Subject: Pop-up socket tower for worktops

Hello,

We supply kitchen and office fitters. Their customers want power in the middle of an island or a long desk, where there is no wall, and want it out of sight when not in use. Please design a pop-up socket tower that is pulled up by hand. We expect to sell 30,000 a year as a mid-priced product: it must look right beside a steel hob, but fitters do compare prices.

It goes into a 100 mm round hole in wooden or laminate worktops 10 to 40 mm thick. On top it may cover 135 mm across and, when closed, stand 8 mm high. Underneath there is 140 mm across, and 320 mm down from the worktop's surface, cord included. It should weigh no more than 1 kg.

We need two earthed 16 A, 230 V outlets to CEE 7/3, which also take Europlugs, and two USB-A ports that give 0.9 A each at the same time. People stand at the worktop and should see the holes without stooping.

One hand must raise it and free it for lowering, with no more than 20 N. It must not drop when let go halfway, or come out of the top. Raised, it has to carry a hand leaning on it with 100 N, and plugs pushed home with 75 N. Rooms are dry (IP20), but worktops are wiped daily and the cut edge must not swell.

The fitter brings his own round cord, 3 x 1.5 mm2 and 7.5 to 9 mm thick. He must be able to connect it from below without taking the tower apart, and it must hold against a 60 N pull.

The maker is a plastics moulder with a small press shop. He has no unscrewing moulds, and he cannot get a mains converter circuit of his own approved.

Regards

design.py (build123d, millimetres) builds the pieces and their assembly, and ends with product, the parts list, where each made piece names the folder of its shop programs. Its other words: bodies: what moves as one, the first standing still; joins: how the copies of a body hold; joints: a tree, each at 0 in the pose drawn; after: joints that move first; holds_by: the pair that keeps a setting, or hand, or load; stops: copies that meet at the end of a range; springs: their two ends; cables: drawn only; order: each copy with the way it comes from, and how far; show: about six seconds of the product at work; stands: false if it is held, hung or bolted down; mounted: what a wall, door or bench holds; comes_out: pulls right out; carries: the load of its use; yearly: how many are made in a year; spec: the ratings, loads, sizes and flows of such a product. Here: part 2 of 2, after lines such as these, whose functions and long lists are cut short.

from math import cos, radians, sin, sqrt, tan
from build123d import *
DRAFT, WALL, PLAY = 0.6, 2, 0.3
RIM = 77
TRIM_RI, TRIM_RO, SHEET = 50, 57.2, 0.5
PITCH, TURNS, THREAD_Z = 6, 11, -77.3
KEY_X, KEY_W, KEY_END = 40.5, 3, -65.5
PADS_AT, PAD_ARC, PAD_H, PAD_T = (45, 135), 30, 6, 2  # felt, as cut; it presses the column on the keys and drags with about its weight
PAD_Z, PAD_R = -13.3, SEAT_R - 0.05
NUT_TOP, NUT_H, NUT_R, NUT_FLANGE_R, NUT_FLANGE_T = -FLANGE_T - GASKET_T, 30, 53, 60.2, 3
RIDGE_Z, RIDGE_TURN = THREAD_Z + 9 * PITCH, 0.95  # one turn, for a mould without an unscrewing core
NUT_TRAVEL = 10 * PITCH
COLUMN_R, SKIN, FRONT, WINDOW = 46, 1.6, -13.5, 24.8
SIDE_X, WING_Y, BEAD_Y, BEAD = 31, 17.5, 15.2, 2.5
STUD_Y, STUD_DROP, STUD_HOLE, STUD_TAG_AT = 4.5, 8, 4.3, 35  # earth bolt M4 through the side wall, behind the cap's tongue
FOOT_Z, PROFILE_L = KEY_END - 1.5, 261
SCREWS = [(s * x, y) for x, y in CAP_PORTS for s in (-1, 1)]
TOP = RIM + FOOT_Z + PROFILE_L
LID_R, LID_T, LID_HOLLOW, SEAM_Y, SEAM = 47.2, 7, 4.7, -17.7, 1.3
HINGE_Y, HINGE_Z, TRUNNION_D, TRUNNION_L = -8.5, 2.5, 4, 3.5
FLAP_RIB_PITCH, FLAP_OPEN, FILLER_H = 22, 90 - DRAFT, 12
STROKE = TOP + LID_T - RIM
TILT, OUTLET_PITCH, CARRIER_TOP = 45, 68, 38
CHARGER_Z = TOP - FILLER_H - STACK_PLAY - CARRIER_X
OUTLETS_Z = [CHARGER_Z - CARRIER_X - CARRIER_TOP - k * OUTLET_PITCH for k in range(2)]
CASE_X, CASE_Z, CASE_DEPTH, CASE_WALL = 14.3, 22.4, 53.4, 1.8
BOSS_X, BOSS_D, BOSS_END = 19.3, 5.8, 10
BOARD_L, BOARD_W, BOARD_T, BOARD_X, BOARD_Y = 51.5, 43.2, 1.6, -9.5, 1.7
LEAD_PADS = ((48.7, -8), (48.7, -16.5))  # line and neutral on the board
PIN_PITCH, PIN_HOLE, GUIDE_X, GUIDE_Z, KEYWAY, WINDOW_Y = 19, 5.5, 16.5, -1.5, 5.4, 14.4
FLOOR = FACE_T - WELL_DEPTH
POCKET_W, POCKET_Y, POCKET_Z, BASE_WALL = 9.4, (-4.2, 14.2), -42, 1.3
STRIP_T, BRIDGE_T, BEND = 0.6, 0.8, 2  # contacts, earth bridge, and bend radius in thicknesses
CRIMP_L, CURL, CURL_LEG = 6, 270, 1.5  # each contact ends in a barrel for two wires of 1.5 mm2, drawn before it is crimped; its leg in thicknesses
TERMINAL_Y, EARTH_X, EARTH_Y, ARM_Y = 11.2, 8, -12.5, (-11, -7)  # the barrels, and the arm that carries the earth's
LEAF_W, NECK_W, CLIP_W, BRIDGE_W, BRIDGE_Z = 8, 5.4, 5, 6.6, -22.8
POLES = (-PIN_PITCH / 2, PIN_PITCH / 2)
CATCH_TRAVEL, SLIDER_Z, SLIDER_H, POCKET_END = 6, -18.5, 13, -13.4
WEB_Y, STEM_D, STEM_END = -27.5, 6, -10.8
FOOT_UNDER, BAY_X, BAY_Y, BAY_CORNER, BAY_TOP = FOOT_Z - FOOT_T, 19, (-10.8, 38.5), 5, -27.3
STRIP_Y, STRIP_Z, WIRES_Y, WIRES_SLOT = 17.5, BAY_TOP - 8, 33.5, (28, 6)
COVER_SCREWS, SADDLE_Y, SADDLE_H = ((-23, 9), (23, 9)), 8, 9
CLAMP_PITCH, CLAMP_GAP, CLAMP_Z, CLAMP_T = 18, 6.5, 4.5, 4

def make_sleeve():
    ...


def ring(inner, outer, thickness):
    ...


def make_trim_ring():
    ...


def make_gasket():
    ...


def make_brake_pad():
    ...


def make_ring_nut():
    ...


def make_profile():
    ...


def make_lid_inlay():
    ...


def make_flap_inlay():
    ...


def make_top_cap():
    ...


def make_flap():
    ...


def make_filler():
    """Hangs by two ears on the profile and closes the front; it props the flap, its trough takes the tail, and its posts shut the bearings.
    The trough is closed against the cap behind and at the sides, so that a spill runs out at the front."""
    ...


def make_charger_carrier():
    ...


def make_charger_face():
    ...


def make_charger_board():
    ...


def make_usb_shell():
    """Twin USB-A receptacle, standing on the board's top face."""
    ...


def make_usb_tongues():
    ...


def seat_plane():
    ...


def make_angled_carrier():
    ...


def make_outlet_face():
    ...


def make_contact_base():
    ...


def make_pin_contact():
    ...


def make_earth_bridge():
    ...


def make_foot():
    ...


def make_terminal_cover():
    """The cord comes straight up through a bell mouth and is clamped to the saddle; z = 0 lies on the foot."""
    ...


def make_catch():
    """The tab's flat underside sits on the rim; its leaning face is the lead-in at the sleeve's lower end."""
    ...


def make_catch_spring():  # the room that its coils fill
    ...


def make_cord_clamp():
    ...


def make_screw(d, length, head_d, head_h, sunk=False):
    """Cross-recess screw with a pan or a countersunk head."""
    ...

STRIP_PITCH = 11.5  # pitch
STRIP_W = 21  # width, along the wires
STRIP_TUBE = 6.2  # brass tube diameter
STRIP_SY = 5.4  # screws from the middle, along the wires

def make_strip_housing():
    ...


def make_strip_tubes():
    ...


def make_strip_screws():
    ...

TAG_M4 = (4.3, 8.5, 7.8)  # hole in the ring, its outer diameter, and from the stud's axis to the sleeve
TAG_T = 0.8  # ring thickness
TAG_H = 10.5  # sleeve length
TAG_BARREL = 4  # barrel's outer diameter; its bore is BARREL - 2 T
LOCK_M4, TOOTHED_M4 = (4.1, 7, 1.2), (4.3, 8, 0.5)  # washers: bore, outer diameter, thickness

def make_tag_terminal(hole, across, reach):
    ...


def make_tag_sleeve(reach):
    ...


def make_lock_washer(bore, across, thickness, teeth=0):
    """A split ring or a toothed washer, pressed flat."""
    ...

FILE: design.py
def make_earth_nut():
    with BuildPart() as nut:
        with BuildSketch():
            RegularPolygon(3.5, 6, major_radius=False)
            Circle(2, mode=Mode.SUBTRACT)
        extrude(amount=3.2)
    return nut.part


def outlet_place(z):
    return Location((0, FRONT, z), (TILT, 0, 0))


def wire(colour, *stations):
    return {"d": 3, "finish": f"{colour} plastic", "through": [("column", list(at), list(way)) for at, way in stations]}

def at_outlet(k, at, way):
    plane = Plane(outlet_place(OUTLETS_Z[k]))
    return plane.from_local_coords(at), plane.from_local_coords(way) - plane.origin


STUD = Location(Plane((SIDE_X - SKIN, STUD_Y, TOP - STUD_DROP), x_dir=(0, sin(radians(STUD_TAG_AT)), -cos(radians(STUD_TAG_AT))), z_dir=(-1, 0, 0)))
STUD_TAG = STUD * Pos(0, 0, TOOTHED_M4[2])

if __name__ == "__main__":
    rim, top, charger = Pos(0, 0, RIM), Pos(0, 0, TOP), Pos(0, FRONT, CHARGER_Z)
    outlets = [outlet_place(z) for z in OUTLETS_Z]
    board = charger * Location(Plane((BOARD_X, BOARD_Y, 0), x_dir=(0, 1, 0), z_dir=(1, 0, 0)))
    head_down, head_back, head_ahead = Rot(180, 0, 0), Rot(-90, 0, 0), Rot(90, 0, 0)
    supply, cover = rim * Pos(0, STRIP_Y, STRIP_Z) * head_down, rim * Pos(0, 0, FOOT_UNDER)
    clamp = cover * Pos(0, SADDLE_Y - CLAMP_GAP, CLAMP_Z) * head_ahead
    long_screw, short_screw = make_screw(2.9, 13, 5.5, 2.4), make_screw(2.9, 9.5, 5.5, 2.4)
    face_screw, strip_screw = make_screw(2.9, 16, 5.5, 1.4, True), make_screw(2.9, 16, 5.5, 2.4)
    carrier, face, base, contact, bridge = make_angled_carrier(), make_outlet_face(), make_contact_base(), make_pin_contact(), make_earth_bridge()
    assembly = Compound(children=[
        rim * make_sleeve(),  # Sleeve-1
        rim * Pos(0, 0, -SHEET) * make_trim_ring(),  # Trim ring-1
        rim * Pos(0, 0, NUT_TOP) * make_gasket(),  # Gasket-1
        *[rim * Pos(0, 0, PAD_Z) * Rot(0, 0, angle) * make_brake_pad() for angle in PADS_AT],  # Brake pad
        rim * make_ring_nut(),  # Ring nut-1
        rim * Pos(0, 0, FOOT_Z) * make_profile(),  # Profile-1
        top * make_top_cap(),  # Top cap-1
        top * make_flap(),  # Flap-1
        top * make_filler(),  # Filler-1
        top * Pos(0, 0, LID_T - SHEET) * make_lid_inlay(),  # Lid inlay-1
        top * Pos(0, 0, LID_T - SHEET) * make_flap_inlay(),  # Flap inlay-1
        *[top * Pos(x, y, WALL) * long_screw for x, y in SCREWS],  # Cap screw
        STUD * Pos(0, 0, -SKIN) * head_down * make_screw(4, 10, 8, 3.1),  # Earth screw-1
        STUD * make_lock_washer(*TOOTHED_M4, teeth=11),  # Toothed washer-1
        STUD_TAG * make_tag_terminal(*TAG_M4),  # Earth tag-1
        STUD_TAG * make_tag_sleeve(TAG_M4[2]),  # Earth tag sleeve-1
        STUD_TAG * Pos(0, 0, TAG_T) * make_lock_washer(*LOCK_M4),  # Earth washer-1
        STUD_TAG * Pos(0, 0, TAG_T + LOCK_M4[2]) * make_earth_nut(),  # Earth nut-1
        charger * make_charger_carrier(),  # Charger carrier-1
        charger * make_charger_face(),  # Charger face-1
        board * make_charger_board(),  # Charger board-1
        board * Pos(0, 0, BOARD_T) * make_usb_shell(),  # USB socket-1
        board * Pos(0, 0, BOARD_T) * make_usb_tongues(),  # USB tongues-1
        *[charger * Pos(x, BOSS_END + CASE_WALL, 0) * head_back * short_screw for x in (-BOSS_X, BOSS_X)],  # Charger screw
        *[Pos(0, FRONT, z) * carrier for z in OUTLETS_Z],  # Angled carrier
        *[place * face for place in outlets],  # Outlet face
        *[place * base for place in outlets],  # Contact base
        *[place * Pos(x, 0, POCKET_Z) * contact for place in outlets for x in POLES],  # Pin contact
        *[place * Pos(0, 0, BRIDGE_Z) * bridge for place in outlets],  # Earth bridge
        *[place * Pos(0, 0, FLOOR - 0.05) * face_screw for place in outlets],  # Face screw
        rim * make_foot(),  # Foot-1
        *[rim * Pos(x, y, FOOT_UNDER) * head_down * long_screw for x, y in SCREWS],  # Foot screw
        rim * make_catch(),  # Catch-1
        rim * Pos(0, WEB_Y, SLIDER_Z) * head_back * make_catch_spring(),  # Catch spring-1
        rim * Pos(0, STEM_END, SLIDER_Z) * head_back * ring(1.6, 4.5, 0.8),  # Catch washer-1
        rim * Pos(0, STEM_END + 0.8, SLIDER_Z) * head_back * short_screw,  # Catch screw-1
        cover * make_terminal_cover(),  # Terminal cover-1
        *[cover * Pos(x, y, -WALL) * head_down * short_screw for x, y in COVER_SCREWS],  # Cover screw
        clamp * make_cord_clamp(),  # Cord clamp-1
        *[clamp * Pos(x, 0, CLAMP_T) * long_screw for x in (-CLAMP_PITCH / 2, CLAMP_PITCH / 2)],  # Clamp screw
        supply * make_strip_housing(),  # Supply terminal-1
        supply * make_strip_tubes(),  # Supply terminal tubes-1
        supply * make_strip_screws(),  # Supply terminal screws-1
        *[supply * Pos(x, 0, STRIP_TUBE + 2) * strip_screw for x in (-STRIP_PITCH / 2, STRIP_PITCH / 2)],  # Strip screw
    ])


def made(name, material, finish, **more):
    return {name: {"folder": name.lower().replace(" ", "_"), "material": material, "finish": finish, **more}}


def copies(name, count, first=1):
    return [f"{name}-{k}" for k in range(first, first + count)]


def put(names, way, travel, **more):
    return {"put": names if isinstance(names, list) else [names], "from": way, "travel": travel, **more}


ABOVE, BELOW, AHEAD, BEHIND, LEFT, RIGHT = (0, 0, 1), (0, 0, -1), (0, -1, 0), (0, 1, 0), (-1, 0, 0), (1, 0, 0)
OUT, IN = tuple(seat_plane().z_dir), tuple(-seat_plane().z_dir)
BLACK, WHITE, STEEL = "#1c1c1e plastic", "#ececee plastic", "brushed stainless steel"
STRIP, USB = "terminal strip, 3 poles, 6 mm2, 450 V, 41 A", "twin USB-A receptacle, stacked, right angle, 5 V 3 A"
EARTH_TAG = "crimp ring terminal M4, blue, 1.5-2.5 mm2"
CATCH = ["Catch-1", "Catch washer-1", "Catch screw-1"]
FIXED, FLAP = ["Sleeve-1", "Trim ring-1", "Gasket-1", "Brake pad-1", "Brake pad-2"], ["Flap-1", "Flap inlay-1"]
POLE_Z = RIM + STRIP_Z - 1.2 - STRIP_TUBE / 2


def outlet_steps(k):
    return [{"group": f"contacts {k}", "steps": [{"put": [f"Contact base-{k}"]}, put([*copies("Pin contact", 2, 2 * k - 1), f"Earth bridge-{k}"], OUT, 40)]},
            {"group": f"outlet {k}", "steps": [{"put": [f"Angled carrier-{k}"]}, put(f"Outlet face-{k}", OUT, 50), put(f"@contacts {k}", IN, 40), put(f"Face screw-{k}", OUT, 40)]}]


def backward(stations):
    return [(at, -Vector(way)) for at, way in reversed(stations)]


def from_supply(x):
    """Out of one pole of the supply terminal, where the wire has a ferrule, and up through the bay's roof."""
    return [((x, STRIP_Y + STRIP_SY, POLE_Z), BEHIND), ((x, STRIP_Y + STRIP_W / 2, POLE_Z), BEHIND), ((0.8 * x, WIRES_Y, RIM + BAY_TOP), ABOVE)]


def from_barrel(k, x, y, z, corner, way):
    """Out of one barrel of an outlet to the nearer side, and round a corner, up (1) or down (-1)."""
    side = 1 if x > 0 else -1
    inside, mouth = (at_outlet(k, (x + side * reach, y, z), (side, 0, 0)) for reach in (0, CRIMP_L / 2 + 1))
    return [inside, mouth, ((side * corner[0], corner[1], mouth[0].Z + way * corner[2]), (0, 0, way))]


def chain(colour, pole, barrel, corner, last, detour=()):
    """One pole, in 1.5 mm2: from the supply terminal to the lower outlet, on to the upper one, and on to its last stations."""
    up, down = (lambda k: from_barrel(k, *barrel, corner, 1)), (lambda k: backward(from_barrel(k, *barrel, corner, -1)))
    return [wire(colour, *from_supply(pole), *detour, *down(1)), wire(colour, *up(1), *down(0)), wire(colour, *up(0), *last)]


def pole_wires(colour, side, pad):
    x, y = 5 + 2 * side, FRONT + BOARD_Y + pad[0]
    to_board = [((x, y, CHARGER_Z - CASE_Z - 4), ABOVE), ((BOARD_X + BOARD_T, y, CHARGER_Z + pad[1]), LEFT)]
    return chain(colour, side * STRIP_PITCH, (side * PIN_PITCH / 2, TERMINAL_Y, POCKET_Z - BEND * STRIP_T), (24, 27, 12), to_board)


def earth_wires():
    tag = Plane(STUD_TAG)
    to_profile = [((24, 24, 222), ABOVE), *[(tag.from_local_coords((TAG_M4[2] + x, 0, TAG_BARREL / 2)), -tag.x_dir) for x in (TAG_H, 1)]]
    over_runner = [((8, 24, RIM + SLIDER_Z + SLIDER_H / 2), (0.8, -0.6, 0))]  # crosses above the way of the catch's runner
    return chain("green", 0, (EARTH_X, EARTH_Y, BRIDGE_Z - BEND * BRIDGE_T), (23, 14, 10), to_profile, over_runner)


product = {
    "name": "Pull-up worktop socket tower",
    "yearly": 30000,
    "pieces": {
        **made("Sleeve", "ABS", BLACK), **made("Ring nut", "ABS", BLACK),
        **made("Gasket", "foam", "black rubber"),  # closed-cell EPDM sponge
        **made("Brake pad", "felt", "black felt"), **made("Terminal cover", "PC-ABS V0", BLACK),
        **made("Trim ring", "stainless steel 304", STEEL), **made("Lid inlay", "stainless steel 304", STEEL), **made("Flap inlay", "stainless steel 304", STEEL),
        **made("Profile", "aluminium 6063-T6", "anodised aluminium"),
        **made("Top cap", "PC-ABS V0", BLACK), **made("Flap", "PC-ABS V0", BLACK), **made("Filler", "PC-ABS V0", BLACK), **made("Foot", "PC-ABS V0", BLACK),
        **made("Charger carrier", "PC-ABS V0", BLACK), **made("Charger face", "PC V0", WHITE), **made("Charger board", "FR4", "green"),
        **made("Angled carrier", "PC-ABS V0", BLACK), **made("Outlet face", "PC V0", WHITE), **made("Contact base", "PBT-GF30 V0", "grey plastic"),
        **made("Pin contact", "phosphor bronze", "bronze"), **made("Earth bridge", "phosphor bronze", "nickel"),
        **made("Catch", "acetal (POM)", "#2a2a2d plastic"), **made("Catch spring", "stainless spring steel 301", "stainless steel"), **made("Cord clamp", "PA6-GF30", "white plastic"),
        **{name: {"bought": "TAPPING 2.9x13"} for name in ("Cap screw", "Foot screw", "Clamp screw")},
        **{name: {"bought": "TAPPING 2.9x9.5"} for name in ("Cover screw", "Charger screw", "Catch screw")},
        "Strip screw": {"bought": "TAPPING 2.9x16"},
        "Earth screw": {"bought": "ISO7045 M4x10"}, "Earth nut": {"bought": "ISO4032 M4"},
        "Earth washer": {"bought": "spring lock washer M4, DIN 7980, square section, 4.1 x 7 x 1.2", "material": "zinc steel", "finish": "zinc steel", "grams": 0.19},
        "Toothed washer": {"bought": "serrated lock washer M4, DIN 6798 A, 4.3 x 8 x 0.5", "material": "zinc steel", "finish": "zinc steel", "grams": 0.13},
        "Face screw": {"bought": "countersunk thread-forming screw 2.9 x 16, cross recess", "material": "steel", "finish": "zinc steel", "grams": 0.8,
                       "threads": [{"male": True, "d": 2.9, "pitch": -1.3, "from": [0, 0, -1.4], "to": [0, 0, -16]}]},
        "Catch washer": {"bought": "large or penny washer ISO7093 M3, 9 x 0.8, zinc steel", "material": "mild steel", "finish": "zinc steel", "grams": 0.35},
        "USB socket": {"bought": USB, "material": "nickel-plated steel", "finish": "nickel", "grams": 3.5},
        "USB tongues": {"bought": USB, "material": "pbt", "finish": "white plastic", "grams": 0.6},
        "Earth tag": {"bought": EARTH_TAG, "material": "copper, tinned", "finish": "tin", "grams": 0.74},
        "Earth tag sleeve": {"bought": EARTH_TAG, "material": "pvc", "finish": "blue plastic", "grams": 0.09},
        "Supply terminal": {"bought": STRIP, "material": "pa6", "finish": "white plastic", "grams": 6.5},
        "Supply terminal tubes": {"bought": STRIP, "material": "brass", "finish": "brass", "grams": 7.4},
        "Supply terminal screws": {"bought": STRIP, "material": "zinc steel", "finish": "zinc steel", "grams": 3},
    },

    "bodies": {
        "sleeve": FIXED, "nut": ["Ring nut-1"], "flap": FLAP, "catch": CATCH,
        "column": [*[f"{name}-1" for name in ("Profile", "Top cap", "Filler", "Lid inlay", "Earth tag", "Earth tag sleeve", "Earth screw", "Charger carrier", "Charger face",
                                              "Charger board", "USB socket", "USB tongues", "Foot", "Catch spring", "Cord clamp", "Supply terminal", "Supply terminal tubes",
                                              "Supply terminal screws", "Terminal cover", "Toothed washer", "Earth washer", "Earth nut")],
                   *[copy for name in ("Charger screw", "Angled carrier", "Outlet face", "Contact base", "Earth bridge", "Face screw", "Clamp screw", "Strip screw", "Cover screw") for copy in copies(name, 2)],
                   *copies("Cap screw", 4), *copies("Foot screw", 4), *copies("Pin contact", 4)],
    },
    "joins": [["Trim ring-1", "Sleeve-1", "glue"], ["Gasket-1", "Sleeve-1", "glue"], ["Lid inlay-1", "Top cap-1", "glue"], ["Flap inlay-1", "Flap-1", "glue"],
              *[[pad, "Sleeve-1", "glue"] for pad in copies("Brake pad", 2)], ["USB socket-1", "Charger board-1", "solder"]],

    "joints": [
        {"name": "lift", "type": "slide", "on": "sleeve", "moves": "column", "at": [0, 0, RIM], "axis": ABOVE, "range": [-STROKE, KEY_END - FOOT_Z],
         "after": {"release": CATCH_TRAVEL}, "holds_by": ["Catch-1", "Sleeve-1"]},  # the thumb frees it to go down; going up, the sleeve cams the catch in
        {"name": "release", "type": "slide", "on": "column", "moves": "catch", "at": [0, WEB_Y, RIM + SLIDER_Z], "axis": BEHIND, "range": [0, CATCH_TRAVEL]},
        {"name": "flap", "type": "hinge", "on": "column", "moves": "flap", "at": [0, HINGE_Y, TOP + HINGE_Z], "axis": [-1, 0, 0], "range": [0, FLAP_OPEN], "holds_by": "hand"},  # its weight keeps it shut, or open past centre
        {"name": "nut", "type": "screw", "on": "sleeve", "moves": "nut", "at": [0, 0, RIM + RIDGE_Z], "axis": ABOVE, "pitch": PITCH, "range": [-360 * NUT_TRAVEL / PITCH, 0], "comes_out": True},  # clamps worktops up to 45 thick
    ],
    "stops": [{"joint": "lift", "at": -STROKE, "between": ["Top cap-1", "Sleeve-1"]}, {"joint": "lift", "at": KEY_END - FOOT_Z, "between": ["Foot-1", "Sleeve-1"]},
              {"joint": "release", "at": 0, "between": ["Catch washer-1", "Foot-1"]}, {"joint": "release", "at": CATCH_TRAVEL, "between": ["Catch-1", "Foot-1"]},
              {"joint": "flap", "at": 0, "between": ["Flap-1", "Filler-1"]}, {"joint": "flap", "at": 0, "between": ["Flap-1", "Top cap-1"]},
              {"joint": "flap", "at": FLAP_OPEN, "between": ["Flap-1", "Filler-1"]}],
    "springs": [{"copy": "Catch spring-1", "from": ["column", [0, POCKET_END, RIM + SLIDER_Z]], "to": ["catch", [0, WEB_Y, RIM + SLIDER_Z]]}],
    # Sold without a cord: the fitter takes off only the terminal cover, and his cord comes through it and its clamp to the supply terminal. Earth wires are green and yellow
    "cables": [*pole_wires("brown", 1, LEAD_PADS[0]), *pole_wires("blue", -1, LEAD_PADS[1]), *earth_wires()],
    "order": [  # the wires are crimped in the seated contacts, the inserts slide in as one string, and its ends are led through the bay's roof
        *outlet_steps(1), *outlet_steps(2),
        {"group": "board", "steps": [{"put": ["Charger board-1"]}, put(["USB socket-1", "USB tongues-1"], RIGHT, 20)]},
        {"group": "charger", "steps": [{"put": ["Charger carrier-1"]}, put("@board", AHEAD, 60), put("Charger face-1", AHEAD, 20), put(copies("Charger screw", 2), BEHIND, 55)]},
        {"group": "flap", "steps": [{"put": ["Flap-1"]}, put("Flap inlay-1", ABOVE, 10)]},
        {"group": "column", "steps": [{"put": ["Profile-1"]}, put("@charger", BELOW, 260), put("@outlet 1", BELOW, 210), put("@outlet 2", BELOW, 140),
                                      put("Earth screw-1", RIGHT, 20), put("Toothed washer-1", LEFT, 15),
                                      {"put": ["Earth tag-1", "Earth tag sleeve-1"], "path": [[-8.2, 0, 0], [0, 0, 30]]},  # its lead reaches the bolt once the inserts are in
                                      put("Earth washer-1", LEFT, 15), put("Earth nut-1", LEFT, 15), put("Filler-1", ABOVE, 20),
                                      put("@flap", ABOVE, 15), put("Top cap-1", ABOVE, 40), put(copies("Cap screw", 4), ABOVE, 25), put("Lid inlay-1", ABOVE, 10)]},
        {"group": "sleeve", "steps": [{"put": ["Sleeve-1"]}, put("Trim ring-1", ABOVE, 10), put(copies("Brake pad", 2), ABOVE, 20), put("Gasket-1", BELOW, 80)]},
        {"group": "cover", "steps": [{"put": ["Terminal cover-1"]}, put("Cord clamp-1", AHEAD, 20), put(copies("Clamp screw", 2), AHEAD, 20)]},
        {"put": ["Foot-1"]}, put("Catch spring-1", AHEAD, 40), put("Catch-1", AHEAD, 75), put("Catch washer-1", BEHIND, 10), put("Catch screw-1", BEHIND, 15),
        put("@sleeve", ABOVE, 100, aside={name: [0, CATCH_TRAVEL, 0] for name in CATCH}),
        put("@column", ABOVE, 100), put(copies("Foot screw", 4), BELOW, 25),
        put(["Supply terminal-1", "Supply terminal tubes-1", "Supply terminal screws-1"], BELOW, 50), put(copies("Strip screw", 2), BELOW, 55),
        put("@cover", BELOW, 25), put(copies("Cover screw", 2), BELOW, 20),
        put("Ring nut-1", BELOW, 80, lead=PITCH, at=[0, 0, RIM]),
    ],
    "show": [{"move": {"release": CATCH_TRAVEL}, "seconds": 0.5}, {"move": {"lift": -STROKE}, "seconds": 1.6}, {"move": {"release": 0}, "seconds": 0.3},
             {"move": {"flap": FLAP_OPEN}, "seconds": 0.6}, {"move": {"release": CATCH_TRAVEL}, "seconds": 0.2}, {"move": {"lift": 0}, "seconds": 1.6},
             {"move": {"release": 0}, "seconds": 0.3}, {"move": {"flap": 0}, "seconds": 0.5}, {"move": {"nut": -720}, "seconds": 0.8}, {"move": {"nut": 0}, "seconds": 0.8}],
    "carries": [{"on": ["Top cap-1"], "newtons": 100}],
    "stands": False,
    "mounted": ["Sleeve-1"],
    "spec": {"size": [121, 122, 280], "volts": 230, "watts": 3680, "ip": 20,
             "loads": [{"on": "Outlet face-1", "newtons": 75, "way": IN, "at": list(at_outlet(0, (0, 6, FLOOR), ABOVE)[0])},  # a plug pushed home on the well's floor
                       {"on": "Contact base-2", "newtons": 54, "way": OUT},  # and pulled out of its contacts
                       {"on": "Cord clamp-1", "newtons": 60, "way": BELOW}]},  # a pull on the cord
}
